Hello all,

We sell budget kitchen appliances in the UK and want our own chest freezer for flats, garages and small shops. Buyers fill it once a month, want it to run quietly for years, and compare prices first, so it must be cheap. We expect to sell 100,000 a year.

It should hold at least 175 litres net and keep food at -18 °C in rooms from 10 to 43 °C. Some buyers will run it as a refrigerator, so the user must be able to set that. It must fit an alcove 1,000 mm wide and 750 mm deep with the lid shut, handle and everything at the back included. The lid may be no higher than 900 mm above the floor, so that shorter people can reach the bottom. Two people carry it upstairs, so 34 kg empty is the limit. Floors may be 5 mm out of level.

It carries 90 kg of food, plus 7 kg of small things in a lift-out basket. The lid must lift with one hand, 50 N at most. Let go halfway, it must not fall on anyone; let go in the last 20 degrees, it must shut itself. It must seal all round, warm or cold, and the outside must not sweat. We want a key lock: locked, the lid may lift 2 mm at most and must resist a 60 N pull at the handle.

Meltwater must run out at the front through at least 10 mm of clear bore. We also want a light inside, and signs for "power on" and "running".

Supply is 220 to 240 V, 50 Hz, with a BS 1363 plug and 150 W at most. IEC 60335-1 and 60335-2-24 apply.

Our works is an ordinary white-goods factory: moulding and forming of plastics, presses and folders, welding, brazing, tube bending (6 m feed), painting and foaming. The usual suppliers cover castings, rubber, extrusions, springs, glass, turned parts and electrics.

Regards,
Product manager, chilled appliances

**Design reasoning**

**What the brief comes down to**

The hard cases are a 43 °C room with -18 °C inside (61 K across the wall), about 950 N of food, and a lid that must be light to lift, safe to let go and heavy enough to seal. Low price at 100,000 a year favours folded thin sheet, moulded plastic and foam as the structure.

**Decisions**

1. **The compressor sits under a step in the food space.** The bay is 220 mm wide and 215 mm high, at the right. The liner is 763 × 429 mm inside, with floors at 62 and 272 mm. Volume is 429 × (546.5 × 603 + 216.5 × 393) mm³, about 177 litres. A cabinet 60 mm higher would hold 197 litres, 22 more than asked for, but weigh about 1 kg more. A flat floor above the compressor would leave 763 × 429 × 393 mm³, or 129 litres. Reaching 175 litres that way on this footprint would put the lid at about 896 mm, nearly the whole height limit, and add about 2.4 kg of wall.

2. **Walls hold 56 to 61 mm of rigid polyurethane.** With about 2.45 m² of mean area and 0.022 W/mK, the leak is 0.022 × 2.45 / 0.058 × 61, about 57 W, plus what the condenser's warmth in the skin adds. Walls of 40 mm would leak over 80 W. The foam also bonds the 0.4 mm painted steel shell to the 0.4 mm aluminium liner, so neither sheet needs a frame.

3. **Both coils are buried against the sheets.** Eight turns of 8 mm aluminium tube at 40 mm pitch cool the liner, which spreads the cold between them. A plastic liner would conduct too poorly for that. The condenser, 4.76 mm zinc-coated steel tube, lies inside the shell. A grid on the back would be easier to repair, but would leave the skin cold and need a separate heater round the lid. Here the skin is warmed, and a last turn passes just under the rim, where sweat would form first. The bender feeds 6 m, so each coil is four lengths in press rings; two whole turns use about 4.7 m of evaporator or 5.6 m of condenser.

4. **A capillary feeds the evaporator, with isobutane in the circuit.** The capillary is soldered along the suction tube for about 1.7 m, which warms the returning vapour. The charge is about 55 g, well under the standard's 150 g. The bought compressor takes 120 W.

5. **An ABS rim joins warm shell to cold liner.** Metal there would carry heat across the opening. Flared grooves with at least 1 mm of play on each side of the sheets' edges take up their scatter.

6. **The lid is a folded steel wrap with two moulded end caps.** All folds run one way, so no corners need drawing or welding. A vacuum-formed polystyrene panel closes it underneath. The gasket stands 10.8 mm free in an 8 mm gap, a squeeze of 2.8 mm. Its bellows can fold by 4.6 mm, to follow a lid that bows in the cold.

7. **Springs carry most of the lid.** It weighs 5.4 kg, with its centre about 270 mm ahead of the pivot: 53 N × 0.27 m = 14.3 Nm. Plain hinges would meet the lifting limit, but the lid would fall when released halfway. Each hinge has a 3.5 mm wire spring of 16 N/mm, compressed 29 mm when shut. Two give 2 × 464 N × 10.3 mm = 9.6 Nm, leaving 4.7 Nm to squeeze the gasket. At 37 degrees they give 2 × 317 N × 17.1 mm = 10.8 Nm, which balances the lid. Friction holds it from about 25 to 50 degrees; above that it rises to a stop at 85.

8. **A quarter-turn cam hooks under a peg on the cabinet.** The hook's inner radius is 13.4 mm and the peg's underside is 12.5 mm from the lock's axis, so a locked lid rises 0.9 mm.

9. **Thin sheet gets plates where screws pull.** Hinge plates are 3 mm steel with 2 mm collars, giving M5 screws 5 mm of thread. They are taped in before foaming. The handle and lock go on afterwards, so the foaming fixture can bear on a plain lid front.

10. **Two steel plates carry the feet.** A rail lies in the foam at the left; the compressor's base reaches 31 mm under the foamed body at the right. M8 feet can be screwed out about 9 mm with full thread engagement.

11. **The drain is a moulded elbow with a bush at each end.** Each bush floats 2 mm in its sheet until cemented, so shell and liner need not line up exactly.

**How the pieces are made**

- Shell, back, lid skin, bottom and liner: cut from coil and folded, except the liner's flat back; one thickness, holes clear of bends.
- Rail, base and backing plates: pierced and blanked, with tapped collars drawn in the hinge and keeper plates; the lid's hinge plates are also folded to an angle.
- Hinge channels and leaves: S355 steel in progressive dies, then plated.
- Rim, caps, handle, fascia, covers and basket: injection moulded, with even walls and draft. The large rim needs several gates.
- Fascia, vent cover and lamp plate: flame-retardant ABS.
- Inner panel: vacuum formed without undercuts, so extruded strips cemented into its groove hold the gasket.
- Keeper: zinc die casting with a drafted peg.
- Tubes: machine bent, with straights between bends.
- Foam: injected into the closed cabinet, but poured into the open lid skin before the panel is closed on it; fixtures hold both.

**Bought parts:** compressor with relay and overload, drier, thermostat (-24 to +10 °C), cam lock, blue and orange lamps, lid lamp with tilt switch, feet, terminals, cord and fasteners.

**Order of assembly**

1. Join shell and back; add plates, bottom, foot rail, condenser and drain elbow.
2. Wrap the liner with evaporator, probe guide and exchanger; lower it in and fit the rim.
3. Foam the cabinet upside down through a 30 mm hole, then plug it.
4. Build the compressor on its base, screw it under the bay, and braze the circuit through the side window.
5. Fit the controls, wire, evacuate, charge and test; close the window with the vent cover.
6. Foam the lid, early enough for its cable to be wired in step 5; add gasket, lamp, lock and handle.
7. Screw the hinges on with the lid open, where the springs are nearly slack; set their nuts and snap on the covers.

**Check against the brief**

The model that follows still lacks every change I call for below, and none of them can wait until after release.

- Volume: met, 177 litres against 175.
- Alcove: met, 893 mm wide over the vent screws and about 660 mm deep with the lid cable's loop, in 1,000 × 750 mm.
- Height: met, 754.5 mm of the 900 allowed.
- Mass: **missed**, estimated at 35.5 kg against 34. A lighter compressor must save the 1.5 kg, plus what the other changes add. That is over a fifth of its 6.5 kg, so whether one is sold with enough cooling power has to be checked.
- -18 °C from 10 to 43 °C, and refrigerator use: to be tested; the capillary's length needs tuning on a running unit. Before that, the compressor's cooling power has to be compared with the whole leak.
- Uneven floor: met, about 9 mm of adjustment for 5 mm.
- Food and basket: to be tested with the rated load; **missed** with somebody seated on the lid as well. The bay's bare walls are estimated to yield at their foot at 1.5 times the rated load, so nobody should sit on a full freezer. Some will, so the bay needs steel posts in its outer corners, from base to roof; they, the base's corners under them and their bearing under the foam have to be sized for the full load plus a seated adult.
- Lifting: **missed** just after shutting, if the cabinet is tight; met with equal air pressure inside and out, 4.7 Nm / 0.61 m, about 8 N plus friction. Just after shutting, the cooling air inside also holds the lid down; that is to be tested. In a tight cabinet 1 K of cooling adds about 70 N at the handle, so a valve must let air in. Its size and place have to be worked out; whether it opens before the pull reaches 50 N, and stays free of ice, is to be tested too.
- Staying up and self-closing: to be tested, since both depend on friction in the hinge pins. By calculation the lid stays up from about 25 degrees and shuts from below about 24.
- Sealing: **missed** in the hottest room, to be tested in others. I want 1 to 3 mm of squeeze. The cold lid domes, and the estimate is 0.4 to 4.6 mm in the hottest room: still touching, but outside my range and at the bellows' limit. That is a spread of 4.2 mm, so the gasket needs taller bellows in a wider gap, good for 1 to 5.2 mm of squeeze and some more, since the doming is only estimated; both heights, and the force to fold them, have to be worked out.
- Sweating: to be tested.
- Quiet running: to be tested; the compressor stands on four rubber grommets.
- Years of use: to be tested on the compressor, hinges, gasket and buried joints.
- Lock: lift 0.9 mm of the 2 allowed, but only at the lock, with a warm lid and nominal sizes. What scatter, twist at the far corner and doming in the cold add has to be worked out, then tested. At 60 N the hook sees about 62 N; even on a 10 mm lever its 2 × 6.6 mm section has 43 MPa. Handle and housing are to be tested.
- Drain: bore met, 11.7 mm at the narrowest where 10 is asked; emptying **missed**, since the floor bush's flange holds back about 1 mm of water. The liner's floor needs a recess for it.
- Light and signs: met, one lid lamp and two panel lamps.
- Supply: met at the rated 230 V, 120 W plus about 2 W of lamps under the 150 W limit, with a BS 1363 plug; the draw at 240 V, and that of a lighter compressor, is to be measured.
- Safety standards: **missed** at the hinges, whose shear points are open to fingers; the rest is to be tested.
- Price: not costed; parts, labour and tooling have to be, before release.

Other trade-offs: the hinges' shear points at the back are unguarded, and the leaves swing where longer fixed covers would stand, so each leaf needs a cover of its own that overlaps the fixed one and keeps fingers out at every angle of the lid. Its shape has to be worked out. The lock has only about 1 mm of room fore and aft, so the scatter from hinge to peg has to be added up. The skin can be marked by a hard thumb, and dents more easily round the unfoamed bay. The hinge rod's wire is stocked in 8 mm, not the 7.2 mm that rolling M8 needs; a rolled thread would grow to about 8.8 mm and take no M8 nut, so the thread is cut. Foamed-in coils cannot be repaired, so each must be proved tight before foaming.

design.py (build123d, millimetres) builds the pieces and their assembly, and ends with product, the parts list, where each made piece names the folder of its shop programs. Part 1 of 3:

FILE: design.py
"""Chest freezer of about 177 litres: foamed cabinet, sprung lid with lock, hermetic cooling circuit."""
from math import cos, pi, radians, sin

from build123d import *


# Cabinet: heights count from its underside
CAB_W, CAB_D, CAB_H = 883, 549, 682
SHEET, FOLD_R, CORNER_R = 0.4, 1, 2.5
FOOT_H, FOOT_PAD, FOOT_STUD = 20, 12, 30  # M8 feet
RAIL_X, BASE_FOOT_X, FOOT_YS = -390, 415, (-190, 230)  # the right feet stand close under the side wall
RIVET_NUT_D, RIVET_FLANGE = 11, 1.5
SEAM, HEM, SILL, SIDE_SILL = 20, 4, 30, 15  # lock seams at the back and flanges underneath
BAY_X, BAY_H = 221, 215
HEEL, PLATE, RAIL_W, RAIL_T = FOLD_R + SHEET, 1.5, 70, 2
BASE_X0, BASE_T, BOTTOM_LIP = 190, 2, 12
FILL_X, FILL_D, AIR_HOLES = -100, 30, [(x, y) for x in (-330, 170) for y in (-235, 235)]  # foam in, air out
BACK_Y, SEAM_X = CAB_D / 2 - 3 * SHEET, CAB_W / 2 - SEAM
SILL_Y = CAB_D / 2 - 20
STRIP_X, STRIP_PITCH = 325, 140  # nut strips behind the thin shell
FLOOR_SCREWS = [(RAIL_X, s * SILL_Y) for s in (-1, 1)]
RAIL_FEET, BASE_FEET = [[(x, y) for y in FOOT_YS] for x in (RAIL_X, BASE_FOOT_X)]
BASE_SCREWS = [(STRIP_X + side * STRIP_PITCH / 2, s * SILL_Y) for side in (-1, 1) for s in (-1, 1)]
PILOT, CLEAR = 3.3, 4.5  # for tapping screws of 4.2; the clear hole takes M4 too
RIM_W, RIM_D, RIM_H, RIM_T = 890, 556, 12, 3
RIM_PLAY, RIM_LEAD = 1.2, 0.6  # at each side of a sheet's edge, and the flare of its groove
WELL_W, WELL_D, WELL_R, LEDGE = 792, 458, 34, 14
SHELL_H = CAB_H - RIM_T

# Liner (inside sizes) and basket
LINER_W, LINER_D, LINER_R, LINER_LAP = 763, 429, 24, 12
FLOOR_Z, STEP_X, STEP_Z = 62, 165, 272
LINER_TOP = CAB_H - LEDGE - RIM_T
BASKET_W, BASKET_D, BASKET_H, BASKET_R, BASKET_T, BASKET_DRAFT = 220, 416, 170, 25, 2.2, 4
OPENING_W, OPENING_D = LINER_W - 7, LINER_D - 7
BASKET_X = (OPENING_W - BASKET_W) / 2

# Drain, vent and cord
DRAIN_X, DRAIN_Z, BUNG_D, BUNG_H = -339, 34, 25, 4
DRAIN_D, DRAIN_BORE, DRAIN_RUN, DRAIN_TAPER = 19, 12, 90, 0.01
BUSH_D, BUSH_L, BUSH_FLANGE, BUSH_T = 15, 12, 24, 1.2  # it floats 2 each way in the sheet's hole
DRAIN_RISE, DRAIN_Y = FLOOR_Z - DRAIN_Z, DRAIN_RUN - CAB_D / 2
VENT_W, VENT_H, VENT_Y, VENT_Z, VENT_T, VENT_BORDER = 300, 150, 50, 110, 2.5, 18
VENT_SCREWS = GridLocations(VENT_W + VENT_BORDER, STRIP_PITCH, 2, 2).local_locations
GLAND_XS, GLAND_Z, LID_STUD_X, CLIP_ZS = (255, 350), 45, 378, (240, 580)  # mains cord and lid cable, at the back
CORD_STUD, BAR_STUD, SHELL_STUD, BACK_STUD, BOTTOM_STUD_Y = (380, 195), (300, 195), (CAB_W / 2 - 8, -60), (390, 45), 215  # earth
BAR_TABS = (-34, -24, -14, 14, 24, 34)

# Controls
FASCIA_W, FASCIA_H, FASCIA_R, FASCIA_T, FASCIA_X, FASCIA_Z = 89, 101, 10, 2.5, 337, 118
CUTOUT_W, CUTOUT_H, WING_X, WING_W = 77, 89, 28, 10
KNOB_D, KNOB_Y, KNOB_TOP, SCALE_R = 41, 16, 9, 23
TICKS, TICK_STEP, FIRST_TICK, DIAL_SET = 8, 45, -45, 45
LAST_TICK = FIRST_TICK + (TICKS - 1) * TICK_STEP
KNOB_WELL, SHAFT_D, SHAFT_FLAT = 9, 6, 1.5  # 6 mm flatted shaft in an M10 x 0.75 bush
TOOTH_H, TOOTH_ARC, HUB_R, HUB_END = 2.5, 18, 4.5, -2  # the knob's stop tooth and slit hub
LAMP_X, LAMP_Y, BEZEL_D = 13.5, -25.5, 12

# Lid: heights count from the underside of its skin
LID_W, LID_D, LID_H, LID_Z = 891, 555, 42, CAB_H + 9.5
LID_TOP_R, LID_LOW_R, LID_RETURN = 6, 2.5, 15
CAP_W, CAP_STEP, TONGUE = 6, 1, 8
SKIN_W = LID_W - 2 * CAP_W
PANEL_W, PANEL_D, PANEL_T, BASIN, POCKET = 876, 544, 1.5, 12, 8
SEAL_W, SEAL_D, GROOVE_W, GROOVE_H = 838, 502, 10, 8  # along the middle of the gasket
GASKET_W, GASKET_H = 20, 10.8  # free height: the shut lid folds its bellows by 2.8, and they can fold by 4.6, to follow a lid that bows in the cold
RETAINER_L, THROAT, CATCH, LIP_T = 405, 3.6, 0.8, 1.2  # the gasket's dart catches behind two lips
LIGHT_Z, LIGHT_SCREW_X, LIGHT_BOSS = POCKET - BASIN - PANEL_T, 49, 8
DOME_W, DOME_D, DOME_H = 86, 42, 8  # lamp cover
LID_WIRE_X = GLAND_XS[1]
LID_WIRE_PATH = [(LID_WIRE_X, LID_D / 2, LID_H / 2), (LID_WIRE_X, 0, LID_H / 2), (0, 0, LID_H / 2), (0, 0, LIGHT_Z)]
HANDLE_W, HANDLE_H, HANDLE_Z, HANDLE_END, HANDLE_BOW, HANDLE_T, HANDLE_SCREW_X = 325, 26, 14, 12, 32, 2.6, 135
TRIM_T, TRIM_GAP, CUP_R, PEG_END = 1.6, 0.15, 4.6, 8  # the handle's cover, its tape and the pegs in its screw cups
CUP_FLOAT = 1  # the left cup locates the cover; the right one is a slot, in which its peg floats so far each way

# Lock: depths count forward from the front of the lid
LOCK_X, LOCK_Z, TAB_W, TAB_FRONT, TAB_T, TAB_SCREW_X = 94, -18, 34, 19, 2.5, 8
BARREL_L, CAM_T, CAM_R, SQUARE, LOCK_TURN = 11, 2, 20, 5, 90
CAM_BACK = TAB_FRONT - BARREL_L - 0.2 - CAM_T
PEG_D, PEG_DROP, KEEPER_T, KEEPER_SCREW_X = 5, 10, 3, 10
HOOK_R, CAM_HUB, KEEPER_PLATE_T, KEEPER_COLLAR = 13.4, 6, 2, 1.2
KEEPER_Z = LID_Z + LOCK_Z - PEG_DROP
FRONT_SCREWS = [-HANDLE_SCREW_X, HANDLE_SCREW_X, LOCK_X - TAB_SCREW_X, LOCK_X + TAB_SCREW_X]

# Hinges: places count from the pivot
HINGE_X, PIVOT_BACK, PIVOT_Z, LID_OPEN = 270, 34, LID_Z + 0.5, 85
HINGE_T, LEAF_W, CHANNEL_W, CHANNEL_D, CHANNEL_TOP, CHANNEL_LOW = 2, 40, 44.6, 40, -24, -212
PIN_D, CRANK, CRANK_DIP = 8, 18, 55
PIN_GRIP, PIN_HEAD, PIN_TAIL = CHANNEL_W + 0.8, (13, 2.5), 3.5
CLIP_D, CLIP_T = 7, 0.9  # groove and thickness of a DIN 6799 clip
ROD_Y, ROD_Z = -CRANK * cos(radians(CRANK_DIP)), -CRANK * sin(radians(CRANK_DIP))
ROD_D, ROD_L, ROD_THREAD, ROD_FLAT, ROD_EYE = 8, 185, 150, 18, 8  # M8 is rolled on 7.2 wire, which is not stocked
# The springs balance the lid of 5.4 kg (its foam is 35 kg/m3) from 25 to 50 degrees; below it falls shut, above it rises to its stop
SPRING_D, SPRING_WIRE, SPRING_COILS, SPRING_FITTED, SPRING_FREE = 22, 3.5, 15, 72, 101
SEAT_Z, SEAT_W, SEAT_T, SEAT_TAB, SEAT_DROP, WASHER_T = -155, 22, 4, 14, 3, 2
SPRING_TOP = SEAT_Z + SPRING_FITTED
GUIDE_D, GUIDE_L, SLEEVE_D, SLEEVE_BORE, SPACER_L, SPACER_X = 12, 105, 14, 8.6, 15.8, 9.8
HINGE_SCREW_X, CHANNEL_ROWS, LEAF_ROWS = 9, (-33, -199), (11, 27)
BACKING_T, BACKING_COLLAR = 3, 2  # together they give M5 one diameter of thread
CHANNEL_HOLES = [(s * HINGE_SCREW_X, z - sum(CHANNEL_ROWS) / 2) for s in (-1, 1) for z in CHANNEL_ROWS]
LEAF_HOLES = [(s * HINGE_SCREW_X, LID_Z + LID_H - SHEET - PIVOT_Z - z) for s in (-1, 1) for z in LEAF_ROWS]
KEEPER_HOLES = [(s * KEEPER_SCREW_X, 0) for s in (-1, 1)]
COVER_Z, COVER_L, BARB_Y, BARB_Z = -122, 188, 52, 14
PIVOT_Y = BACK_Y + PIVOT_BACK
LEAF_Y = LID_D / 2 - PIVOT_Y

# Cooling circuit
PUMP_X, PUMP_Y, PUMP_Z, PUMP_FEET = 320, -70, 11, (70, 170)  # standard foot centres
STUB_X, STUB_END, SUCTION_Z, DISCHARGE_Z, SOCKET = 25, 100, 100, 75, 12
MOUNT_H, MOUNT_WASHER, BLOCK_AT, POLE_Y, POLE_Z = 18, 1.6, (255, 130), 8, 10
MOUNTS = [(PUMP_X + p.position.X, PUMP_Y + p.position.Y) for p in GridLocations(*PUMP_FEET, 2, 2).local_locations]
EVAPORATOR, CONDENSER, CAPILLARY, LINE = (8, 0.8, 28), (4.76, 0.7, 12), (2, 0.65, 8), (6, 0.55, 12)  # diameter, wall, bend
PROBE, PROBE_FLAT, PROBE_Z, PROBE_END = (5, 1, 25), 8, 467, 160
TAIL_X, TAIL_Z, SLOT_W, SLOT_L, PAD_W, PAD_T = 410, 110, 24, 350, 22, 5  # all tubes enter the bay in one row, through a slot in its roof
HOT_OUT_Y, PROBE_Y, LIQUID_Y, DRIER_Y, CAPILLARY_Y, SUCTION_Y, HOT_IN_Y = -165, -145, -6, 34, 70, 100, 150
TAILS = [(HOT_OUT_Y, CONDENSER), (PROBE_Y, PROBE), (CAPILLARY_Y, CAPILLARY), (SUCTION_Y, LINE), (HOT_IN_Y, CONDENSER)]
COIL_RISE, JOINT_TURNS, JOGGLE, RING_L, RING_T = 40, (1, 3, 5), 30, 30, 2
ROWS, ROW_PITCH, ROW_END = 8, 45, -100  # the exchanger's zigzag in the side wall
DRIER_Z, DRIER_L, INLET = 50, 90, (398, 0, 364)  # the inlet lies below the turns that are pushed in over it
MOUTH_X, MOUTH_Y, MOUTH_Z, MOUTH_GAP = 428, 260, SHELL_H - CONDENSER[0] / 2, (-195, -125)  # the warm turn under the gasket's seat
PROBE_X = LINER_W / 2 + SHEET + PROBE[0] / 2


def coil(x, front, back, z, turns, off):
    """A tube that winds up round four walls, from the front right corner; at the back it steps off the wall for each connector."""
    path = []
    for turn in range(turns):
        joggle = [(n * JOGGLE, back + off * (abs(n) == 1), 2.5 + n * JOGGLE / (2 * x)) for n in (-3, -1, 1, 3) if turn in JOINT_TURNS]
        corners = [(x, -front, 0), (-x, -front, 1), (-x, back, 2), *joggle, (x, back, 3)]
        path += [(px, py, z + (turn + quarter / 4) * COIL_RISE) for px, py, quarter in corners]
    return path


cold_x, cold_y = [side / 2 + SHEET + EVAPORATOR[0] / 2 for side in (LINER_W, LINER_D)]
hot_x, hot_y = [side / 2 - SHEET - CONDENSER[0] / 2 for side in (CAB_W, CAB_D)]
cold = coil(cold_x, cold_y, cold_y, z=300, turns=8, off=RING_T + 0.2)
hot = coil(hot_x, hot_y, hot_y - 3 * SHEET, z=245, turns=6, off=-RING_T - 0.2)
cold_low, cold_top, hot_low, hot_top = cold[0][2], cold[-1][2], hot[0][2], hot[-1][2]
mouth = [(sx * MOUTH_X, y, MOUTH_Z) for sx, y in ((1, MOUTH_GAP[0]), (1, -MOUTH_Y), (-1, -MOUTH_Y), (-1, MOUTH_Y), (1, MOUTH_Y), (1, MOUTH_GAP[1]))]
zigzag = [(TAIL_X, y, cold_top - row * ROW_PITCH) for row in range(ROWS) for y in (SUCTION_Y, ROW_END)[::(-1) ** row]][1:]
beside_x = TAIL_X - (LINE[0] + CAPILLARY[0]) / 2
stub_y = PUMP_Y + STUB_END - SOCKET
EVAPORATOR_PATH = [INLET, (INLET[0], 70, INLET[2]), (INLET[0], 70, cold_low - 12), (cold_x, -30, cold_low), *cold,
                   (cold_x, 165, cold_top), (TAIL_X, 85, cold_top), (TAIL_X, 30, cold_top)]
EXCHANGER_PATH = [EVAPORATOR_PATH[-1], *zigzag, (TAIL_X, SUCTION_Y, TAIL_Z)]
CONDENSER_PATH = [(TAIL_X, HOT_IN_Y, TAIL_Z), (TAIL_X, HOT_IN_Y, hot_low), (hot_x, 70, hot_low), *hot, (hot_x, -140, hot_top), (*mouth[0][:2], hot_top),
                  *mouth, (TAIL_X, HOT_OUT_Y, MOUTH_Z), (TAIL_X, HOT_OUT_Y, 60), (TAIL_X, LIQUID_Y, 60), (TAIL_X, LIQUID_Y, TAIL_Z)]
LIQUID_PATH = [(TAIL_X, y, z) for y, z in ((LIQUID_Y, TAIL_Z - SOCKET), (LIQUID_Y, 164), (DRIER_Y, 164), (DRIER_Y, DRIER_Z + DRIER_L - SOCKET))]
CAPILLARY_PATH = [*[(TAIL_X, y, z) for y, z in ((DRIER_Y, DRIER_Z + SOCKET), (DRIER_Y, 28), (CAPILLARY_Y, 28), (CAPILLARY_Y, 235))],
                  (beside_x, SUCTION_Y, 235), *[(beside_x, y, z) for _, y, z in zigzag[:0:-1]],
                  (beside_x, ROW_END, cold_top - ROW_PITCH / 2), (INLET[0], -40, cold_top - ROW_PITCH / 2), (INLET[0], -40, INLET[2]), INLET]
SUCTION_PATH = [(PUMP_X + STUB_X, stub_y, PUMP_Z + SUCTION_Z), (PUMP_X + STUB_X, SUCTION_Y, PUMP_Z + SUCTION_Z),
                (PUMP_X + STUB_X, SUCTION_Y, 50), (TAIL_X, SUCTION_Y, 50), EXCHANGER_PATH[-1]]
DISCHARGE_PATH = [(PUMP_X - STUB_X, stub_y, PUMP_Z + DISCHARGE_Z), (PUMP_X - STUB_X, HOT_IN_Y, PUMP_Z + DISCHARGE_Z),
                  (PUMP_X - STUB_X, HOT_IN_Y, 35), (TAIL_X, HOT_IN_Y, 35), (TAIL_X, HOT_IN_Y, TAIL_Z + SOCKET)]
PROBE_PATH = [(TAIL_X, PROBE_Y, BAY_H - 20), (TAIL_X, PROBE_Y, PROBE_Z), (PROBE_X, -75, PROBE_Z), (PROBE_X, PROBE_END, PROBE_Z)]


def lengths(path):
    """A coil cut in its joggles into an inlet, a middle that is used twice and an outlet; and the places of the joints."""
    i, j, k = marks = [n for n, point in enumerate(path) if point[0] == JOGGLE]
    a, b, c = cuts = [(Vector(path[n - 1]) + Vector(path[n])) / 2 for n in marks]
    return [[*path[:i], a], [a, *path[i:j], b], [c, *path[k:]]], [Plane(cut, z_dir=Vector(path[i]) - a).location for cut in cuts]


# Each coil is four lengths in press rings, not one, since the bender feeds 6 m at most
(EVAPORATOR_LENGTHS, COLD_JOINTS), (CONDENSER_LENGTHS, HOT_JOINTS) = lengths(EVAPORATOR_PATH), lengths(CONDENSER_PATH)
INLET_JOINT, OUTLET_JOINT = [Pos(EVAPORATOR_PATH[end]) * Rot(X=90) for end in (0, -1)]

# Faces that carry pieces: x across, y up, z out of the face
FRONT = Plane.XZ.offset(CAB_D / 2).location
BACK = Plane((0, BACK_Y, 0), x_dir=(-1, 0, 0), z_dir=(0, 1, 0)).location
VENT = Plane.YZ.offset(CAB_W / 2).location * Pos(VENT_Y, VENT_Z)
LID_FRONT = Plane.XZ.offset(LID_D / 2).location
LID_BACK = Plane((0, LID_D / 2, 0), x_dir=(-1, 0, 0), z_dir=(0, 1, 0)).location
HINGE_XS = (-HINGE_X, HINGE_X)
BOTTOM_STUD = Plane.YZ.offset(BAY_X + SHEET).location * Pos(BOTTOM_STUD_Y, GLAND_Z)
BEHIND = Pos(Z=-SHEET) * Rot(X=180)  # from a face to the inside of its sheet, with z inward
CHANNEL_PLATES = [BACK * Pos(x, PIVOT_Z + sum(CHANNEL_ROWS) / 2) * BEHIND for x in HINGE_XS]
LEAF_PLATES = [LID_BACK * Pos(x, LID_H - SHEET) * BEHIND for x in HINGE_XS]
KEEPER_PLATE = FRONT * Pos(LOCK_X, KEEPER_Z) * BEHIND
HANDLE_PLATE = LID_FRONT * Pos(0, HANDLE_Z) * BEHIND
LAMP_PLATE = Pos(Z=LIGHT_Z + PANEL_T)
DRAIN_MOUTHS = [FRONT * Pos(DRAIN_X, DRAIN_Z), Pos(DRAIN_X, DRAIN_Y, FLOOR_Z)]
HANDLE_HOLES, LAMP_HOLES = [(x, 0) for x in FRONT_SCREWS], [(s * LIGHT_SCREW_X, 0) for s in (-1, 1)]
UP, DOWN = (Align.CENTER, Align.CENTER, Align.MIN), (Align.CENTER, Align.CENTER, Align.MAX)
CUT = Mode.SUBTRACT


def drafted(face, z0, z1, draft=1):
    """A face drawn from z0 to z1, narrowing by the draft."""
    solid = Solid.extrude_taper(face.face(), (0, 0, abs(z1 - z0)), draft) if draft else Solid.extrude(face.face(), (0, 0, abs(z1 - z0)))
    return Pos(Z=z0) * (solid if z1 > z0 else solid.mirror(Plane.XY))


def block(w, d, r, z0, z1, draft=1):
    with BuildSketch() as outline:
        RectangleRounded(w, d, r) if r else Rectangle(w, d)
    return drafted(outline.sketch, z0, z1, draft)


def dish(w, d, r, z0, z1, draft, blend):
    """A drafted block whose far edge is rounded."""
    body = block(w, d, r, z0, z1, draft)
    return body.solid().fillet(blend, body.edges().group_by(Axis.Z)[-1 if z1 > z0 else 0])


def turned(*profile):
    """A round piece from its (radius, z) profile."""
    with BuildPart() as piece:
        with BuildSketch(Plane.XZ):
            Polygon(*profile, align=None)
        revolve(axis=Axis.Z)
    return piece.part


def ring(d, bore, length):
    return turned((bore / 2, 0), (d / 2, 0), (d / 2, length), (bore / 2, length))


def mirrored(half):
    return half + [(-x, y) for x, y in reversed(half)]


def folded(points, t, r):
    """Section of a sheet with square folds of inner radius r; the points follow the middle of its thickness."""
    path = [Vector(p) for p in points]
    ways = [(b - a).normalized() for a, b in zip(path, path[1:])]
    across = [way.rotate(Axis.Z, 90) * t / 2 for way in ways]
    shifts = [across[0], *[a + b for a, b in zip(across, across[1:])], across[-1]]
    with BuildSketch() as section:
        Polygon(*[p - s for p, s in zip(path, shifts)], *reversed([p + s for p, s in zip(path, shifts)]), align=None)
        for corner, a, b in zip(path[1:], ways, ways[1:]):
            for side in (1, -1):
                fillet(section.vertices().sort_by_distance(corner + (b - a) * side * t / 2)[0], r if side > 0 else r + t)
    return section.sketch


def hem():
    """Half of a lock seam: a sheet turned back about the origin, with both legs toward +x."""
    with BuildSketch() as hook:
        for gap, mode in ((3 * SHEET, Mode.ADD), (SHEET, CUT)):
            Circle(gap / 2, mode=mode)
            Rectangle(HEM, gap, align=(Align.MIN, Align.CENTER), mode=mode)
    return hook.sketch


def flange(length, t, r, foot, leg):
    """An angle with its heel along x, the foot toward +y and the leg toward +z."""
    with BuildPart() as angle:
        with BuildSketch(Plane.YZ):
            add(folded([(foot, t / 2), (t / 2, t / 2), (t / 2, leg)], t, r))
        extrude(amount=length / 2, both=True)
    return angle.part


def tapped(sheet, t, holes, d, h):
    """A sheet that lies on z = 0, with tapped collars drawn up from it."""
    with BuildPart() as piece:
        add(sheet)
        with Locations(*[(*hole, t) for hole in holes]):
            Hole(d / 2, 2 * t)
            add(ring(d + t, d, h))
    return piece.part


def swept(section, path, bend):
    with BuildPart() as piece:
        with BuildLine():
            FilletPolyline(*path, radius=bend)
        with BuildSketch(Plane(path[0], z_dir=Vector(path[1]) - Vector(path[0]))):
            add(section)
        sweep()
    return piece.part


def tube(path, d, wall, bend):
    with BuildSketch() as section:
        Circle(d / 2)
        Circle(d / 2 - wall, mode=CUT)
    return swept(section.sketch, path, bend)


def tube_room(path, d, bend):
    """What a tube and its tape, or a cable, keep free of foam."""
    with BuildSketch() as section:
        Rectangle(d + 0.6, d + 0.6)
    return swept(section.sketch, path, bend)

def backing(w, h, t, holes, d):
    with BuildPart() as plate:
        with BuildSketch():
            RectangleRounded(w, h, 2)
            with Locations(*holes):
                Circle(d / 2, mode=CUT)
        extrude(amount=t)
    return plate.part


def plate_room(plate, holes, d, h):
    """What a backing plate and its screws keep free of foam."""
    with BuildPart() as room:
        add(plate)
        with Locations(*holes):
            Cylinder(d / 2, h, align=UP)
    return room.part

# ---- Cabinet ----

def make_shell():
    x, y = (CAB_W - SHEET) / 2, (CAB_D - SHEET) / 2
    with BuildPart() as shell:
        with BuildSketch(Plane.XY.offset(HEEL)):
            add(folded(mirrored([(SEAM_X, y), (x, y), (x, -y)]), SHEET, CORNER_R))
            with Locations(Pos(SEAM_X, y - SHEET), Pos(-SEAM_X, y - SHEET) * Rot(Z=180)):
                add(hem())
        extrude(amount=SHELL_H - HEEL)
        with Locations((0, -CAB_D / 2)):
            add(flange(CAB_W - 8, SHEET, FOLD_R, SILL, 2 * HEEL))
        with Locations(Pos(-CAB_W / 2, 0) * Rot(Z=-90), Pos(CAB_W / 2, 0) * Rot(Z=90)):
            add(flange(CAB_D - 2 * SILL - 4, SHEET, FOLD_R, SIDE_SILL, 2 * HEEL))
        with BuildSketch(Plane(FRONT)):
            with Locations((FASCIA_X, FASCIA_Z)):
                RectangleRounded(CUTOUT_W, CUTOUT_H, 2)
            with Locations((DRAIN_X, DRAIN_Z)):
                Circle(DRAIN_D / 2)
            with Locations(*[(LOCK_X + s * KEEPER_SCREW_X, KEEPER_Z) for s in (-1, 1)]):
                Circle(1.7)
        with BuildSketch(Plane(VENT)):
            RectangleRounded(VENT_W, VENT_H, 2)
            with Locations(*VENT_SCREWS):
                Circle(CLEAR / 2)
        extrude(amount=-SHEET, mode=CUT)
        with Locations(*FLOOR_SCREWS, *BASE_SCREWS, SHELL_STUD):
            Hole(CLEAR / 2, HEEL)
    return shell.part


def make_back_panel():
    x, y = SEAM_X + HEM, BACK_Y + SHEET / 2
    with BuildPart() as panel:
        with BuildSketch(Plane.XY.offset(HEEL)):
            with Locations((0, y - SHEET)):
                Rectangle(2 * x, SHEET)
            with Locations(Pos(-x, y), Pos(x, y) * Rot(Z=180)):
                add(hem())
        extrude(amount=SHELL_H - HEEL)
        with Locations(Pos(0, BACK_Y) * Rot(Z=180)):
            add(flange(2 * SEAM_X - 4, SHEET, FOLD_R, SILL - 3 * SHEET, 2 * HEEL))
        with BuildSketch(Plane.XZ.offset(-BACK_Y)):
            with Locations(*[(x + s * HINGE_SCREW_X, PIVOT_Z + z) for x in HINGE_XS for s in (-1, 1) for z in CHANNEL_ROWS]):
                Circle(2.75)
            with Locations(*[(x, GLAND_Z) for x in GLAND_XS]):
                Circle(6.25)
            with Locations(BACK_STUD):
                Circle(CLEAR / 2)
            with Locations((PUMP_X, 135)), GridLocations(80, 12, 2, 10):  # air slots
                SlotOverall(70, 5)
        extrude(amount=SHEET, mode=CUT)
        with Locations(*FLOOR_SCREWS, *BASE_SCREWS):
            Hole(CLEAR / 2, HEEL)
    return panel.part


def make_bottom():
    """Round the bay, its lips lie against the three walls."""
    h, side, front, back = SHEET / 2, CAB_W / 2 - SHEET, SHEET - CAB_D / 2, BACK_Y - SHEET
    lips = [(Pos(side, 0, BAY_H) * Rot(Z=90), CAB_D - 8)]
    for y, turn, way in ((front, 0, 1), (back, 180, -1)):
        lips += [(Pos((BAY_X + side) / 2, y, BAY_H) * Rot(Z=turn), side - BAY_X - 6),
                 (Plane((BAY_X + SHEET, y, BAY_H / 2), x_dir=(0, 0, way), z_dir=(-1, 0, 0)).location, BAY_H - 6)]
    with BuildPart() as bottom:
        with BuildSketch(Plane.XZ.offset(HEEL - back)):
            add(folded([(2 - side, SHEET + h), (BAY_X + h, SHEET + h), (BAY_X + h, BAY_H + h), (side - HEEL, BAY_H + h)], SHEET, FOLD_R))
        extrude(amount=back - front - 2 * HEEL)
        add([place * flange(length, SHEET, FOLD_R, 3, BOTTOM_LIP) for place, length in lips])
        with BuildSketch():
            for places, d in ((FLOOR_SCREWS, CLEAR), (RAIL_FEET, 16), ([(FILL_X, 0)], FILL_D), (AIR_HOLES, 2)):
                with Locations(*places):
                    Circle(d / 2)
            with Locations((TAIL_X, 0)):
                SlotOverall(SLOT_L, SLOT_W, rotation=90)
        extrude(amount=BAY_H + SHEET, mode=CUT)
        with Locations(BOTTOM_STUD):
            Hole(CLEAR / 2, HEEL)
    return bottom.part


def make_tube_seal():
    """Half of the self-adhesive sponge that closes the roof's slot round the tubes."""
    with BuildPart() as seal:
        with BuildSketch():
            Rectangle(PAD_W, SLOT_L + 20, align=(Align.MIN, Align.CENTER))
            for y, (d, _, _) in TAILS:
                with Locations((0, y)):
                    Circle(d / 2, mode=CUT)
        extrude(amount=PAD_T / 2, both=True)
    return seal.part


def make_foot_rail():
    with BuildPart() as rail:
        add(backing(RAIL_W, 2 * SILL_Y + 20, RAIL_T, [(0, -SILL_Y), (0, SILL_Y)], PILOT))
        with Locations(*[(0, y) for y in FOOT_YS]):
            Hole(RIVET_NUT_D / 2)
    return rail.part


BLOCK_SCREWS = [(BLOCK_AT[0], BLOCK_AT[1] + s * 23) for s in (-1, 1)]


def make_compressor_base():
    """It reaches under the foamed body, the bay's three walls and both corners, which all stand on it."""
    end = CAB_W / 2 - 3 * SHEET
    with BuildPart() as base:
        with Locations(((BASE_X0 + end) / 2, 0)):
            add(block(end - BASE_X0, 2 * BACK_Y, 2, -BASE_T, 0, 0))
        for places, d in (([*BASE_SCREWS, CORD_STUD, BAR_STUD, SHELL_STUD], CLEAR), (BLOCK_SCREWS, PILOT), (MOUNTS, 6.6), (BASE_FEET, RIVET_NUT_D)):
            with Locations(*places):
                Hole(d / 2)
    return base.part


def make_nut_strip():
    return backing(STRIP_PITCH + 16, 14, PLATE, GridLocations(STRIP_PITCH, 0, 2, 1).local_locations, PILOT)


def make_channel_plate():
    return tapped(block(44, CHANNEL_ROWS[0] - CHANNEL_ROWS[1] + 22, 2, 0, BACKING_T, 0), BACKING_T, CHANNEL_HOLES, 5, BACKING_COLLAR)


def make_leaf_plate():
    """An angle in the lid's rear corner, whose leg spreads the hinge's moment under the top."""
    return tapped(flange(130, BACKING_T, LID_TOP_R - SHEET - BACKING_T, 38, 110), BACKING_T, LEAF_HOLES, 5, BACKING_COLLAR)


def make_keeper_plate():
    return tapped(block(50, 16, 2, 0, KEEPER_PLATE_T, 0), KEEPER_PLATE_T, KEEPER_HOLES, 3, KEEPER_COLLAR)


def make_handle_plate():
    return backing(HANDLE_W, 20, PLATE, HANDLE_HOLES, PILOT)


def make_lamp_plate():
    """Plastic, with blind bosses: the diffuser's screws touch no metal and no wire."""
    with BuildPart() as plate:
        add(block(2 * LIGHT_SCREW_X + 12, 16, 2, 0, PLATE))
        Hole(4)
        with Locations(*LAMP_HOLES):
            Cone(3, 2.8, LIGHT_BOSS, align=UP)
            Cone(1.2, 1.1, LIGHT_BOSS - 1.2, align=UP, mode=CUT)
    return plate.part


def stepped(drop):
    """All that lies above the liner's stepped floor, lowered by drop."""
    with BuildPart() as room:
        with BuildSketch(Plane.XZ):
            Polygon((-CAB_W, FLOOR_Z - drop), (STEP_X + drop, FLOOR_Z - drop), (STEP_X + drop, STEP_Z - drop), (CAB_W, STEP_Z - drop),
                    (CAB_W, CAB_H), (-CAB_W, CAB_H), align=None)
        extrude(amount=CAB_D, both=True)
    return room.part


def make_liner_wall():
    x, y = (LINER_W + SHEET) / 2, (LINER_D + SHEET) / 2
    end = x - LINER_R - SEAM
    with BuildPart() as wall:
        with BuildSketch():
            add(folded([(-end, y), (-x, y), (-x, -y), (x, -y), (x, y), (end, y)], SHEET, LINER_R))
        extrude(amount=LINER_TOP)
        add(stepped(LINER_LAP), mode=Mode.INTERSECT)
    return wall.part


def make_liner_back():
    with BuildPart() as back:
        with Locations((0, (LINER_D - SHEET) / 2)):
            Box(LINER_W - 2 * LINER_R - 1, SHEET, LINER_TOP, align=UP)
        add(stepped(LINER_LAP), mode=Mode.INTERSECT)
    return back.part


def make_liner_floor():
    h, x, y, clear = SHEET / 2, LINER_W / 2, LINER_D / 2, LINER_R + 3
    low, high = FLOOR_Z + 4, STEP_Z - LINER_LAP - 2
    laps = [(Pos(-x, 0, FLOOR_Z) * Rot(Z=-90), LINER_D - 2 * clear), (Pos(x, 0, STEP_Z) * Rot(Z=90), LINER_D - 2 * clear)]
    for side, turn in ((-y, 0), (y - SHEET, 180)):
        laps += [(Pos((x0 + x1) / 2, side, z) * Rot(Z=turn), x1 - x0) for x0, x1, z in ((clear - x, STEP_X - 4, FLOOR_Z), (STEP_X + 4, x - clear, STEP_Z))]
        laps += [(Pos(STEP_X, side, (low + high) / 2) * Rot(Y=-90) * Rot(Z=turn), high - low)]
    with BuildPart() as floor:
        with BuildSketch(Plane.XZ):
            add(folded([(-x, FLOOR_Z - h), (STEP_X + h, FLOOR_Z - h), (STEP_X + h, STEP_Z - h), (x, STEP_Z - h)], SHEET, FOLD_R))
        extrude(amount=y, both=True)
        with Locations((0, -h)):
            add(block(LINER_W, LINER_D - SHEET, LINER_R, 0, CAB_H, 0), mode=Mode.INTERSECT)
        with Locations((STEP_X, -y), (STEP_X, y - SHEET)):  # the step is folded between the laps
            Box(10, 2 * HEEL, CAB_H, align=UP, mode=CUT)
        for place, length in laps:
            with Locations(place * Rot(Y=180)):
                Box(length + 2, 4, 4, mode=CUT)  # bend reliefs
                add(flange(length, SHEET, FOLD_R, 3, LINER_LAP))
        with Locations((DRAIN_X, DRAIN_Y)):
            Cylinder(DRAIN_D / 2, STEP_Z, mode=CUT)
    return floor.part


def make_rim():
    """Its top face is z = 0. One flared groove takes the shell, the other the liner; hot-melt seals both."""
    under, rib = -LEDGE - RIM_T, 2

    def about(size, grow, z0, z1, draft=1):
        w, d, r = size
        return block(w + 2 * grow, d + 2 * grow, max(r + grow, 1), z0, z1, draft)

    shell, liner = (CAB_W, CAB_D, CORNER_R + SHEET), (LINER_W, LINER_D, LINER_R)
    with BuildPart() as rim:
        add(block(RIM_W, RIM_D, 6.5, -RIM_H, 0))
        fillet(rim.edges().group_by(Axis.Z)[-1], 1.5)
        add([about(shell, RIM_PLAY + 0.15, -RIM_H, -RIM_T), about(shell, RIM_PLAY + RIM_LEAD, -RIM_H, 2 - RIM_H, 20)], mode=CUT)
        add(about((CAB_W, CAB_D - 2, 6), -RIM_PLAY - SHEET, -RIM_T, -RIM_T - 5, 8))
        add(about((CAB_W, CAB_D - 2, 6), -RIM_PLAY - SHEET - rib, -RIM_T - 5, -RIM_T), mode=CUT)
        add(block(WELL_W + 2 * RIM_T, WELL_D + 2 * RIM_T, WELL_R + RIM_T, -RIM_T, under))
        add(about(liner, SHEET + RIM_PLAY + rib, under, under - 5))
        add(about(liner, SHEET + RIM_PLAY + RIM_LEAD, under - 5, under, 7), mode=CUT)
        add(about(liner, -RIM_PLAY, under, under - 10, 3))
        add(block(WELL_W, WELL_D, WELL_R, 0, -LEDGE), mode=CUT)
        add(block(OPENING_W, OPENING_D, LINER_R - 2, -LEDGE, under - 10), mode=CUT)
    return rim.part


def food_room():
    """The space inside the liner and the rim."""
    with BuildPart() as space:
        add(block(LINER_W + 2 * SHEET, LINER_D + 2 * SHEET, LINER_R + SHEET, 0, CAB_H, 0) & stepped(SHEET))
        add(block(WELL_W + 2, WELL_D + 2, WELL_R + 1, CAB_H, CAB_H - LEDGE - 1, 0))
    return space.part


def bay():
    return Pos(BAY_X + CAB_W / 2, 0) * block(CAB_W, CAB_D + 10, 0, -FOOT_H, BAY_H + SHEET, 0)


def make_cabinet_foam():
    """Rigid polyurethane between shell and liner; it bonds all that it touches."""
    with BuildPart() as foam:
        with Locations((0, -1.5 * SHEET)):
            add(block(CAB_W - 2 * SHEET, CAB_D - 5 * SHEET, 3, 2 * SHEET, SHELL_H, 0))
        add([bay(), food_room(), Pos(Z=CAB_H) * make_rim()], mode=CUT)
        lap = block(LINER_W + 2 * SHEET, LINER_D + 2 * SHEET, LINER_R + SHEET, 0, CAB_H, 0) - block(LINER_W - 4, LINER_D - 4, LINER_R - 2, 0, CAB_H, 0)
        add(lap & stepped(LINER_LAP), mode=CUT)
        lips = Pos(-BOTTOM_LIP, 0, BOTTOM_LIP) * bay() - Pos(0, -1.5 * SHEET) * block(CAB_W - 5, CAB_D - 6, 0, -FOOT_H, CAB_H, 0)
        add(lips, mode=CUT)
        for path, (d, _, bend) in ((EVAPORATOR_PATH, EVAPORATOR), (CONDENSER_PATH, CONDENSER), (EXCHANGER_PATH, LINE),
                                   (CAPILLARY_PATH, CAPILLARY), (PROBE_PATH, (PROBE[0] + 2, *PROBE[1:]))):
            add(tube_room(path, d, bend), mode=CUT)
        for places, d in (([*COLD_JOINTS, INLET_JOINT, OUTLET_JOINT], EVAPORATOR[0]), (HOT_JOINTS, CONDENSER[0])):
            with Locations(*places):
                Cylinder(d / 2 + RING_T + 0.4, RING_L + 1, mode=CUT)
        add([place * plate_room(make_channel_plate(), CHANNEL_HOLES, 8.4, 9) for place in CHANNEL_PLATES], mode=CUT)
        add(KEEPER_PLATE * plate_room(make_keeper_plate(), KEEPER_HOLES, 5.4, 6), mode=CUT)
        add(Pos(RAIL_X, 0, 2 * SHEET) * make_foot_rail(), mode=CUT)
        for places, d, h in ((RAIL_FEET, RIVET_NUT_D + 0.4, FOOT_STUD), (FLOOR_SCREWS, 4.2, 10), ([(FILL_X, 0)], FILL_D + 2, 4)):
            with Locations(*places):
                Cylinder(d / 2, h, align=UP, mode=CUT)
        with Locations(BOTTOM_STUD):
            Cylinder(4.2, 4, align=DOWN, mode=CUT)
        add(Pos(DRAIN_X, -CAB_D / 2, DRAIN_Z) * elbow_body(), mode=CUT)
    return foam.part.solids().sort_by(SortBy.VOLUME)[-1]


ELBOW_LEGS = [(Rot(X=-90), DRAIN_RUN), (Pos(0, DRAIN_RUN, DRAIN_RISE) * Rot(X=180), DRAIN_RISE)]  # from each mouth to the corner


def elbow_body():
    r = DRAIN_D / 2
    with BuildPart() as body:
        for place, length in ELBOW_LEGS:
            add(place * turned((0, SHEET), (14, SHEET), (14, 2), (r, 3), (r - DRAIN_TAPER * length, length), (0, length)))
        with Locations((0, DRAIN_RUN)):
            Sphere(r - 0.15)
    return body.part


def elbow_bores():
    r = BUSH_D / 2
    front = turned((0, 0), (r, 0), (r - DRAIN_TAPER * (DRAIN_RUN + 2), DRAIN_RUN + 2), (r / 2, DRAIN_RUN + 6), (0, DRAIN_RUN + 7))
    top = turned((0, 0), (r, 0), (r - DRAIN_TAPER * DRAIN_RISE, DRAIN_RISE), (0, DRAIN_RISE))
    return [place * bore for (place, _), bore in zip(ELBOW_LEGS, (front, top))]


def make_drain_elbow():
    """Its origin is the mouth in the front of the shell."""
    with BuildPart() as elbow:
        add(elbow_body())
        add(elbow_bores(), mode=CUT)
    return elbow.part


def make_drain_bush():
    """Cemented through the shell or the liner's floor into the elbow, it holds the sheet between two flanges."""
    r, bore, rim = BUSH_D / 2 - 0.05, DRAIN_BORE / 2, BUSH_FLANGE / 2
    tip = r - DRAIN_TAPER * (BUSH_L - 1)
    return turned((bore, BUSH_T), (rim - 0.4, BUSH_T), (rim, BUSH_T - 0.4), (rim, 0), (r, 0), (tip, 1 - BUSH_L), (tip - 0.5, -BUSH_L), (bore - 0.13, -BUSH_L))


def make_drain_cap():
    r, stem = BUNG_D / 2, DRAIN_BORE / 2
    with BuildPart() as cap:
        add(turned((0, BUNG_H), (r - 0.1, BUNG_H), (r, 0), (r - 1.5, 0), (r - 1.6, BUNG_H - 2), (stem + 0.3, BUNG_H - 2),
                   (stem + 0.1, -9), (stem - 0.6, -10), (stem - 1.5, -10), (stem - 1.7, BUNG_H - 2), (0, BUNG_H - 2)))
        fillet(cap.edges().group_by(Axis.Z)[-1], 1)
        fillet(cap.edges().filter_by_position(Axis.Z, BUNG_H - 2, BUNG_H - 2), 0.5)
    return cap.part


def make_drain_plug():
    stem = DRAIN_BORE / 2
    return turned((0, 11), (3, 11), (3.5, 3), (10, 2.5), (11, 0), (stem + 0.3, 0), (stem, -8), (stem - 0.8, -10), (stem - 2.2, -10), (stem - 2.5, 0), (0, 0))


def make_vent_cover():
    with BuildPart() as cover:
        add(block(VENT_W + 2 * VENT_BORDER, VENT_H + 2 * VENT_BORDER, 8, 0, VENT_T, 2))
        add(block(VENT_W - 1, VENT_H - 1, 5, 0, -3))
        add(block(VENT_W - 4.2, VENT_H - 4.2, 3.4, -3, 0), mode=CUT)
        with BuildSketch():
            with GridLocations(72, 12, 4, 11):
                SlotOverall(64, 5)
            with Locations(*VENT_SCREWS):
                Circle(CLEAR / 2)
        extrude(amount=VENT_T, mode=CUT)
    return cover.part


def basket_hollow():
    return dish(BASKET_W - 2 * BASKET_T, BASKET_D - 2 * BASKET_T, BASKET_R - BASKET_T, 0, BASKET_T - BASKET_H, BASKET_DRAFT, 2)

def make_basket():
    """Its brim lies on the rim's ledge at z = 0."""
    with BuildPart() as basket:
        add(dish(BASKET_W, BASKET_D, BASKET_R, 0, -BASKET_H, BASKET_DRAFT, 2 + BASKET_T))
        add(block(BASKET_W + 20, WELL_D - 2, WELL_R, 0, 2.5))
        add(block(BASKET_W - 2 * BASKET_T, BASKET_D - 2 * BASKET_T, BASKET_R - BASKET_T, 0, 2.5, 0), mode=CUT)
        add(basket_hollow(), mode=CUT)
        with GridLocations(BASKET_W - 12, 26, 2, 14):
            add(block(26, 13, 0, -BASKET_H, -30), mode=CUT)
        with GridLocations(26, BASKET_D - 12, 6, 2):
            add(block(13, 26, 0, -BASKET_H, -30), mode=CUT)
    return basket.part

# ---- Controls ----

def make_fascia():
    well, edge = KNOB_D + 1.4, CUTOUT_H / 2
    with BuildPart() as fascia:
        add(dish(FASCIA_W, FASCIA_H, FASCIA_R, 0, FASCIA_T, 1, 1.5))
        with GridLocations(CUTOUT_W - 1.8, 0, 2, 1):  # ribs that locate it in the cut-out
            Box(1.5, 50, 3, align=DOWN)
        with GridLocations(0, CUTOUT_H - 1.8, 1, 2):
            Box(30, 1.5, 3, align=DOWN)
        with BuildSketch(Plane.YZ.offset(WING_X - WING_W / 2)):  # wings that spring out behind the shell
            Polygon((edge - 6.2, 0), (edge - 5.9, -16), (edge - 2.2, -16), (edge + 0.7, -SHEET - 0.25), (edge - 0.6, -SHEET - 0.25),
                    (edge - 3.2, -14), (edge - 4.4, -14), (edge - 4.4, 0), align=None)
            mirror(about=Plane.YZ)
        add(extrude(amount=WING_W).mirror(Plane.YZ))
        with GridLocations(2 * WING_X - WING_W + 30, CUTOUT_H, 2, 2):  # reliefs over the wings, open at the sides to pry it out
            Box(30, 4.4, 1, align=UP, mode=CUT)
        with Locations((0, KNOB_Y)):
            Cone(well / 2 + 1.7, well / 2 + 2, KNOB_WELL + 2, align=DOWN)
            with Locations((0, 0, -KNOB_WELL)):
                Cone(well / 2 - 0.2, well / 2, KNOB_WELL + FASCIA_T, align=UP, mode=CUT)
            Hole(5.1)
        with BuildSketch(Plane.XY.offset(-KNOB_WELL)), Locations((0, KNOB_Y)):  # lug that ends the knob's turn
            add(arc_band(well / 2 - 3, well / 2 + 0.5, LAST_TICK + TOOTH_ARC / 2 + 0.1, FIRST_TICK + 360 - TOOTH_ARC / 2 - 0.1))
        extrude(amount=TOOTH_H)
        with BuildSketch(Plane.XY.offset(FASCIA_T)), Locations((0, KNOB_Y)):  # scale
            for tick in range(FIRST_TICK, LAST_TICK, TICK_STEP):
                add(arc_band(SCALE_R - 0.5, SCALE_R + 0.5, tick + 4, tick + TICK_STEP - 4))
            with PolarLocations(SCALE_R + 1.5, TICKS, FIRST_TICK):
                Rectangle(4, 1)
        extrude(amount=-0.4, mode=CUT)
        with Locations((-LAMP_X, LAMP_Y), (LAMP_X, LAMP_Y)):
            Hole(5.1)
    return fascia.part


def arc_band(r0, r1, a0, a1):
    with BuildSketch() as band:
        with BuildLine():
            inner, outer = [CenterArc((0, 0), r, a0, a1 - a0) for r in (r0, r1)]
            Line(inner @ 0, outer @ 0)
            Line(inner @ 1, outer @ 1)
        make_face()
    return band.sketch


def flatted(z0, z1, grow=0, draft=0):
    """The flatted end of the thermostat's shaft."""
    with BuildSketch() as section:
        Circle(SHAFT_D / 2 + grow)
        with Locations((SHAFT_D - SHAFT_FLAT + grow, 0)):
            Rectangle(SHAFT_D, 2 * SHAFT_D, mode=CUT)
    return drafted(section.sketch, z0, z1, draft)


def make_knob():
    """It points along +x; z = 0 is the front of the shell."""
    r, low, roof = KNOB_D / 2, TOOTH_H + 0.5 - KNOB_WELL, KNOB_TOP - 2
    with BuildPart() as knob:
        add(turned((0, KNOB_TOP), (r - 0.3, KNOB_TOP), (r, low), (r - 1.8, low), (r - 2.1, roof), (HUB_R + 0.1, roof), (HUB_R, HUB_END), (0, HUB_END)))
        fillet(knob.edges().group_by(Axis.Z)[-1], 1.5)
        fillet(knob.edges().filter_by_position(Axis.Z, roof, roof), 0.5)
        add(flatted(HUB_END, roof, 0.04, 0.55), mode=CUT)
        add(block(4 * HUB_R, 1.2, 0, HUB_END, roof - 1), mode=CUT)  # slit: the spring ring closes the hub on the shaft
        add(drafted(arc_band(r - 1.8, r, -TOOTH_ARC / 2, TOOTH_ARC / 2), low, low - TOOTH_H, 0))
        with Locations((r - 4, 0, KNOB_TOP)):  # index mark
            Box(3, 0.8, 0.6, mode=CUT)
    return knob.part


# ---- Lid ----

def lid_outline(grow):
    """The lid seen from one end: x along its depth, y up."""
    with BuildSketch() as outline:
        with Locations((0, LID_H / 2)):
            Rectangle(LID_D + 2 * grow, LID_H + 2 * grow)
        fillet(outline.vertices().group_by(Axis.Y)[-1], LID_TOP_R + grow)
        fillet(outline.vertices().group_by(Axis.Y)[0], LID_LOW_R + grow)
    return outline.sketch


def make_lid_skin():
    with BuildPart() as skin:
        with BuildSketch(Plane.YZ):
            add(lid_outline(0))
            add(lid_outline(-SHEET), mode=CUT)
            Rectangle(LID_D - 2 * LID_RETURN, 4 * SHEET, mode=CUT)
        extrude(amount=SKIN_W / 2, both=True)
        with BuildSketch(Plane(LID_FRONT)), Locations(*[(x, HANDLE_Z) for x in FRONT_SCREWS]):
            Circle(CLEAR / 2)
        with BuildSketch(Plane(LID_BACK)):
            with Locations(*[(x + s * HINGE_SCREW_X, PIVOT_Z - LID_Z + z) for x in HINGE_XS for s in (-1, 1) for z in LEAF_ROWS]):
                Circle(2.75)
            with Locations((-LID_WIRE_X, LID_H / 2)):
                Circle(6.25)
            with Locations((-LID_STUD_X, LID_H / 2)):
                Circle(CLEAR / 2)
        extrude(amount=-SHEET, mode=CUT)
    return skin.part


def make_end_cap():
    """Its shoulder is z = 0, and its tongue goes into the skin."""
    with BuildPart() as cap:
        add(drafted(lid_outline(CAP_STEP), 0, CAP_W))
        fillet(cap.edges().group_by(Axis.Z)[-1], 1.5)
        add(drafted(lid_outline(0.03 - SHEET), 0, -TONGUE, 0.6))
        add(drafted(lid_outline(-SHEET - 1.5), -TONGUE, CAP_W - 2.5, 0.6), mode=CUT)
    return cap.part


def panel_form(t):
    """What lies under the inner panel: up to its face (t = 0), or up to its back (t = its thickness)."""
    top, floor, inner = t - PANEL_T, t - PANEL_T - BASIN, GROOVE_W + 2 * t - 0.8

    def edges_at(z):
        return form.edges().filter_by_position(Axis.Z, z - 0.01, z + 0.01)

    def inset(edge):
        return min(PANEL_W / 2 - abs(edge.center().X), PANEL_D / 2 - abs(edge.center().Y))

    with BuildPart() as form:
        add(block(PANEL_W, PANEL_D, 0, -25, top, 0))
        add(block(SEAL_W + GROOVE_W + 2 * t, SEAL_D + GROOVE_W + 2 * t, 3 + t, top, top + GROOVE_H, 3))
        add(block(SEAL_W - inner, SEAL_D - inner, 4.5 - t, top + GROOVE_H, top, 3), mode=CUT)
        add(block(WELL_W - 16 - t, WELL_D - 16 - t, WELL_R, top, floor, 30), mode=CUT)
        add(block(140 + t, 76 + t, 16, floor, floor + POCKET, 30))
        fillet(edges_at(top + GROOVE_H) + edges_at(floor + POCKET) + [e for e in edges_at(top) if inset(e) > 38], 2 + t)
        fillet(edges_at(floor) + [e for e in edges_at(top) if 1 < inset(e) < 29], 3 - t)
    return form.part


def make_inner_panel():
    with BuildPart() as panel:
        add(panel_form(PANEL_T))
        add(panel_form(0), mode=CUT)
        with Locations(*LAMP_HOLES):
            Hole(1.6)
        Hole(3)  # for the lamp's cores; the lamp is stuck over it
    return panel.part


def make_lid_foam():
    with BuildPart() as foam:
        with BuildSketch(Plane.YZ):
            add(lid_outline(-SHEET))
            Rectangle(LID_D - 2 * LID_RETURN, 2 * (BASIN + PANEL_T))
        extrude(amount=SKIN_W / 2 - TONGUE, both=True)
        with BuildSketch(Plane.YZ):
            add(lid_outline(-SHEET - 1.7))
        extrude(amount=LID_W / 2 - 2.5, both=True)
        add(panel_form(PANEL_T), mode=CUT)
        add([place * plate_room(make_leaf_plate(), LEAF_HOLES, 8.4, 9) for place in LEAF_PLATES], mode=CUT)
        add(HANDLE_PLATE * plate_room(make_handle_plate(), HANDLE_HOLES, 4.2, 11), mode=CUT)
        add(LAMP_PLATE * plate_room(make_lamp_plate(), LAMP_HOLES, 6.2, LIGHT_BOSS), mode=CUT)
        with Locations(LID_BACK * Pos(-(LID_WIRE_X + LID_STUD_X) / 2, LID_H / 2)):  # gland and earth stud
            Box(LID_STUD_X - LID_WIRE_X + 22, 22, 16, align=DOWN, mode=CUT)
        add(tube_room(LID_WIRE_PATH, 5.6, 15), mode=CUT)
    return foam.part


# Gasket: y across, z up from the inner panel; a dart, a bellows with walls of 0.5 and a thick sole
barb, side, sole = THROAT / 2 + CATCH, GASKET_W / 2, -GASKET_H
bellows = [(side, -1), (side - 6.5, -3.8), (side, -6.6)]
GASKET_OUTLINE = mirrored([(0.6, 5.8), (barb, LIP_T + 0.8), (barb, LIP_T), (1.1, LIP_T), (1.1, 0), (side, 0), *bellows, (side, sole + 1.5), (side - 1.5, sole)])
GASKET_CHAMBER = mirrored([(y - 1.3, z) for y, z in bellows])
# The lips are an extruded strip in the panel's groove, since the former has no moving tools for an undercut
wall = GROOVE_W / 2 - 0.4
RETAINER_OUTLINE = mirrored([(wall - 2, GROOVE_H), (wall, GROOVE_H - 2), (wall, 0), (THROAT / 2 + 0.5, 0), (THROAT / 2, 0.6), (THROAT / 2, LIP_T),
                             (wall - LIP_T, LIP_T), (wall - LIP_T, GROOVE_H - 2.5), (wall - 2.5, GROOVE_H - LIP_T)])


def gasket(length):
    """A strip along x, mitred toward +y."""
    with BuildPart() as strip:
        with BuildSketch(Plane.YZ):
            Polygon(*GASKET_OUTLINE, align=None)
            Polygon(*GASKET_CHAMBER, align=None, mode=CUT)
        extrude(amount=length / 2 + GASKET_W, both=True)
        for s in (-1, 1):
            split(bisect_by=Plane((s * length / 2, 0, 0), z_dir=(-s, -1, 0)))
    return strip.part


def make_long_gasket():
    return gasket(SEAL_W)


def make_short_gasket():
    return gasket(SEAL_D)


def make_gasket_retainer():
    with BuildPart() as retainer:
        with BuildSketch(Plane.YZ):
            Polygon(*RETAINER_OUTLINE, align=None)
        extrude(amount=RETAINER_L / 2, both=True)
    return retainer.part


def make_diffuser():
    with BuildPart() as diffuser:
        add(block(2 * LIGHT_SCREW_X + 14, DOME_D + 6, 8, 0, 2))
        add(dish(DOME_W, DOME_D, 8, 2, DOME_H, 10, 2.5))
        add(dish(DOME_W - 3.2, DOME_D - 3.2, 6.4, 0, DOME_H - 1.8, 10, 0.8), mode=CUT)
        with Locations(*LAMP_HOLES):
            Hole(1.6)
    return diffuser.part


def bowed(inset):
    """All that lies behind the handle's bowed front."""
    x = HANDLE_W / 2
    with BuildPart() as body:
        with BuildSketch(Plane.XZ):
            with BuildLine():
                ThreePointArc((-x, HANDLE_END - inset), (0, HANDLE_BOW - inset), (x, HANDLE_END - inset))
                Polyline((x, HANDLE_END - inset), (x, 0), (-x, 0), (-x, HANDLE_END - inset))
            make_face()
        extrude(amount=2 * HANDLE_H, both=True)
    return body.part


def handle_body(inset):
    """The bowed body, less a wall at its top, ends and front."""
    return bowed(inset) & Pos(0, -inset) * block(HANDLE_W - 2 * inset, HANDLE_H, 0, 0, HANDLE_BOW + 1)


def cup(grow, z0, play=CUP_FLOAT):
    """The recesses for the handle's two screws, from z0 out through its front; the right one is longer by the play at each end."""
    r, cups = CUP_R + grow + HANDLE_BOW / 100, []
    for x, longer in ((-HANDLE_SCREW_X, 0), (HANDLE_SCREW_X, play)):
        with BuildSketch() as mouth:
            SlotOverall(2 * (r + longer), 2 * r) if longer else Circle(r)
        cups.append(Pos(x, 0) * drafted(mouth.sketch, HANDLE_BOW, z0, 0.6))
    return cups


def make_handle():
    """It is screwed on from the front, after the lid is foamed."""
    with BuildPart() as handle:
        add(handle_body(0))
        add(handle_body(HANDLE_T), mode=CUT)
        add([boss & bowed(1) for boss in cup(1.7, 0)])
        with Locations((-HANDLE_SCREW_X, 8.5), (HANDLE_SCREW_X, 8.5)):  # ties the cup to the top wall
            add(block(2, 5.6, 0, 16.4, 0, 0.6))
        add(cup(0, HANDLE_T), mode=CUT)
        with Locations((-HANDLE_SCREW_X, 0), (HANDLE_SCREW_X, 0)):
            Hole(CLEAR / 2)
    return handle.part

def make_handle_cover():
    """The handle's face; it hides the screws, and is prised off to reach them."""
    with BuildPart() as cover:
        add(bowed(-TRIM_GAP - TRIM_T) & block(HANDLE_W - 0.4, HANDLE_H - 0.6, 0, 0, HANDLE_BOW + 2 * TRIM_T, 0))
        chamfer(cover.faces().filter_by(GeomType.CYLINDER)[0].edges(), 0.5)
        add(bowed(-TRIM_GAP), mode=CUT)
        add([peg & bowed(-TRIM_T / 2) for peg in cup(-0.05, PEG_END, play=0)])
        hollow = turned((0, PEG_END), (CUP_R - 0.9, PEG_END), (CUP_R - 1.2, HANDLE_BOW), (0, HANDLE_BOW))
        add([Pos(s * HANDLE_SCREW_X, 0) * hollow & bowed(-TRIM_GAP) for s in (-1, 1)], mode=CUT)
    return cover.part
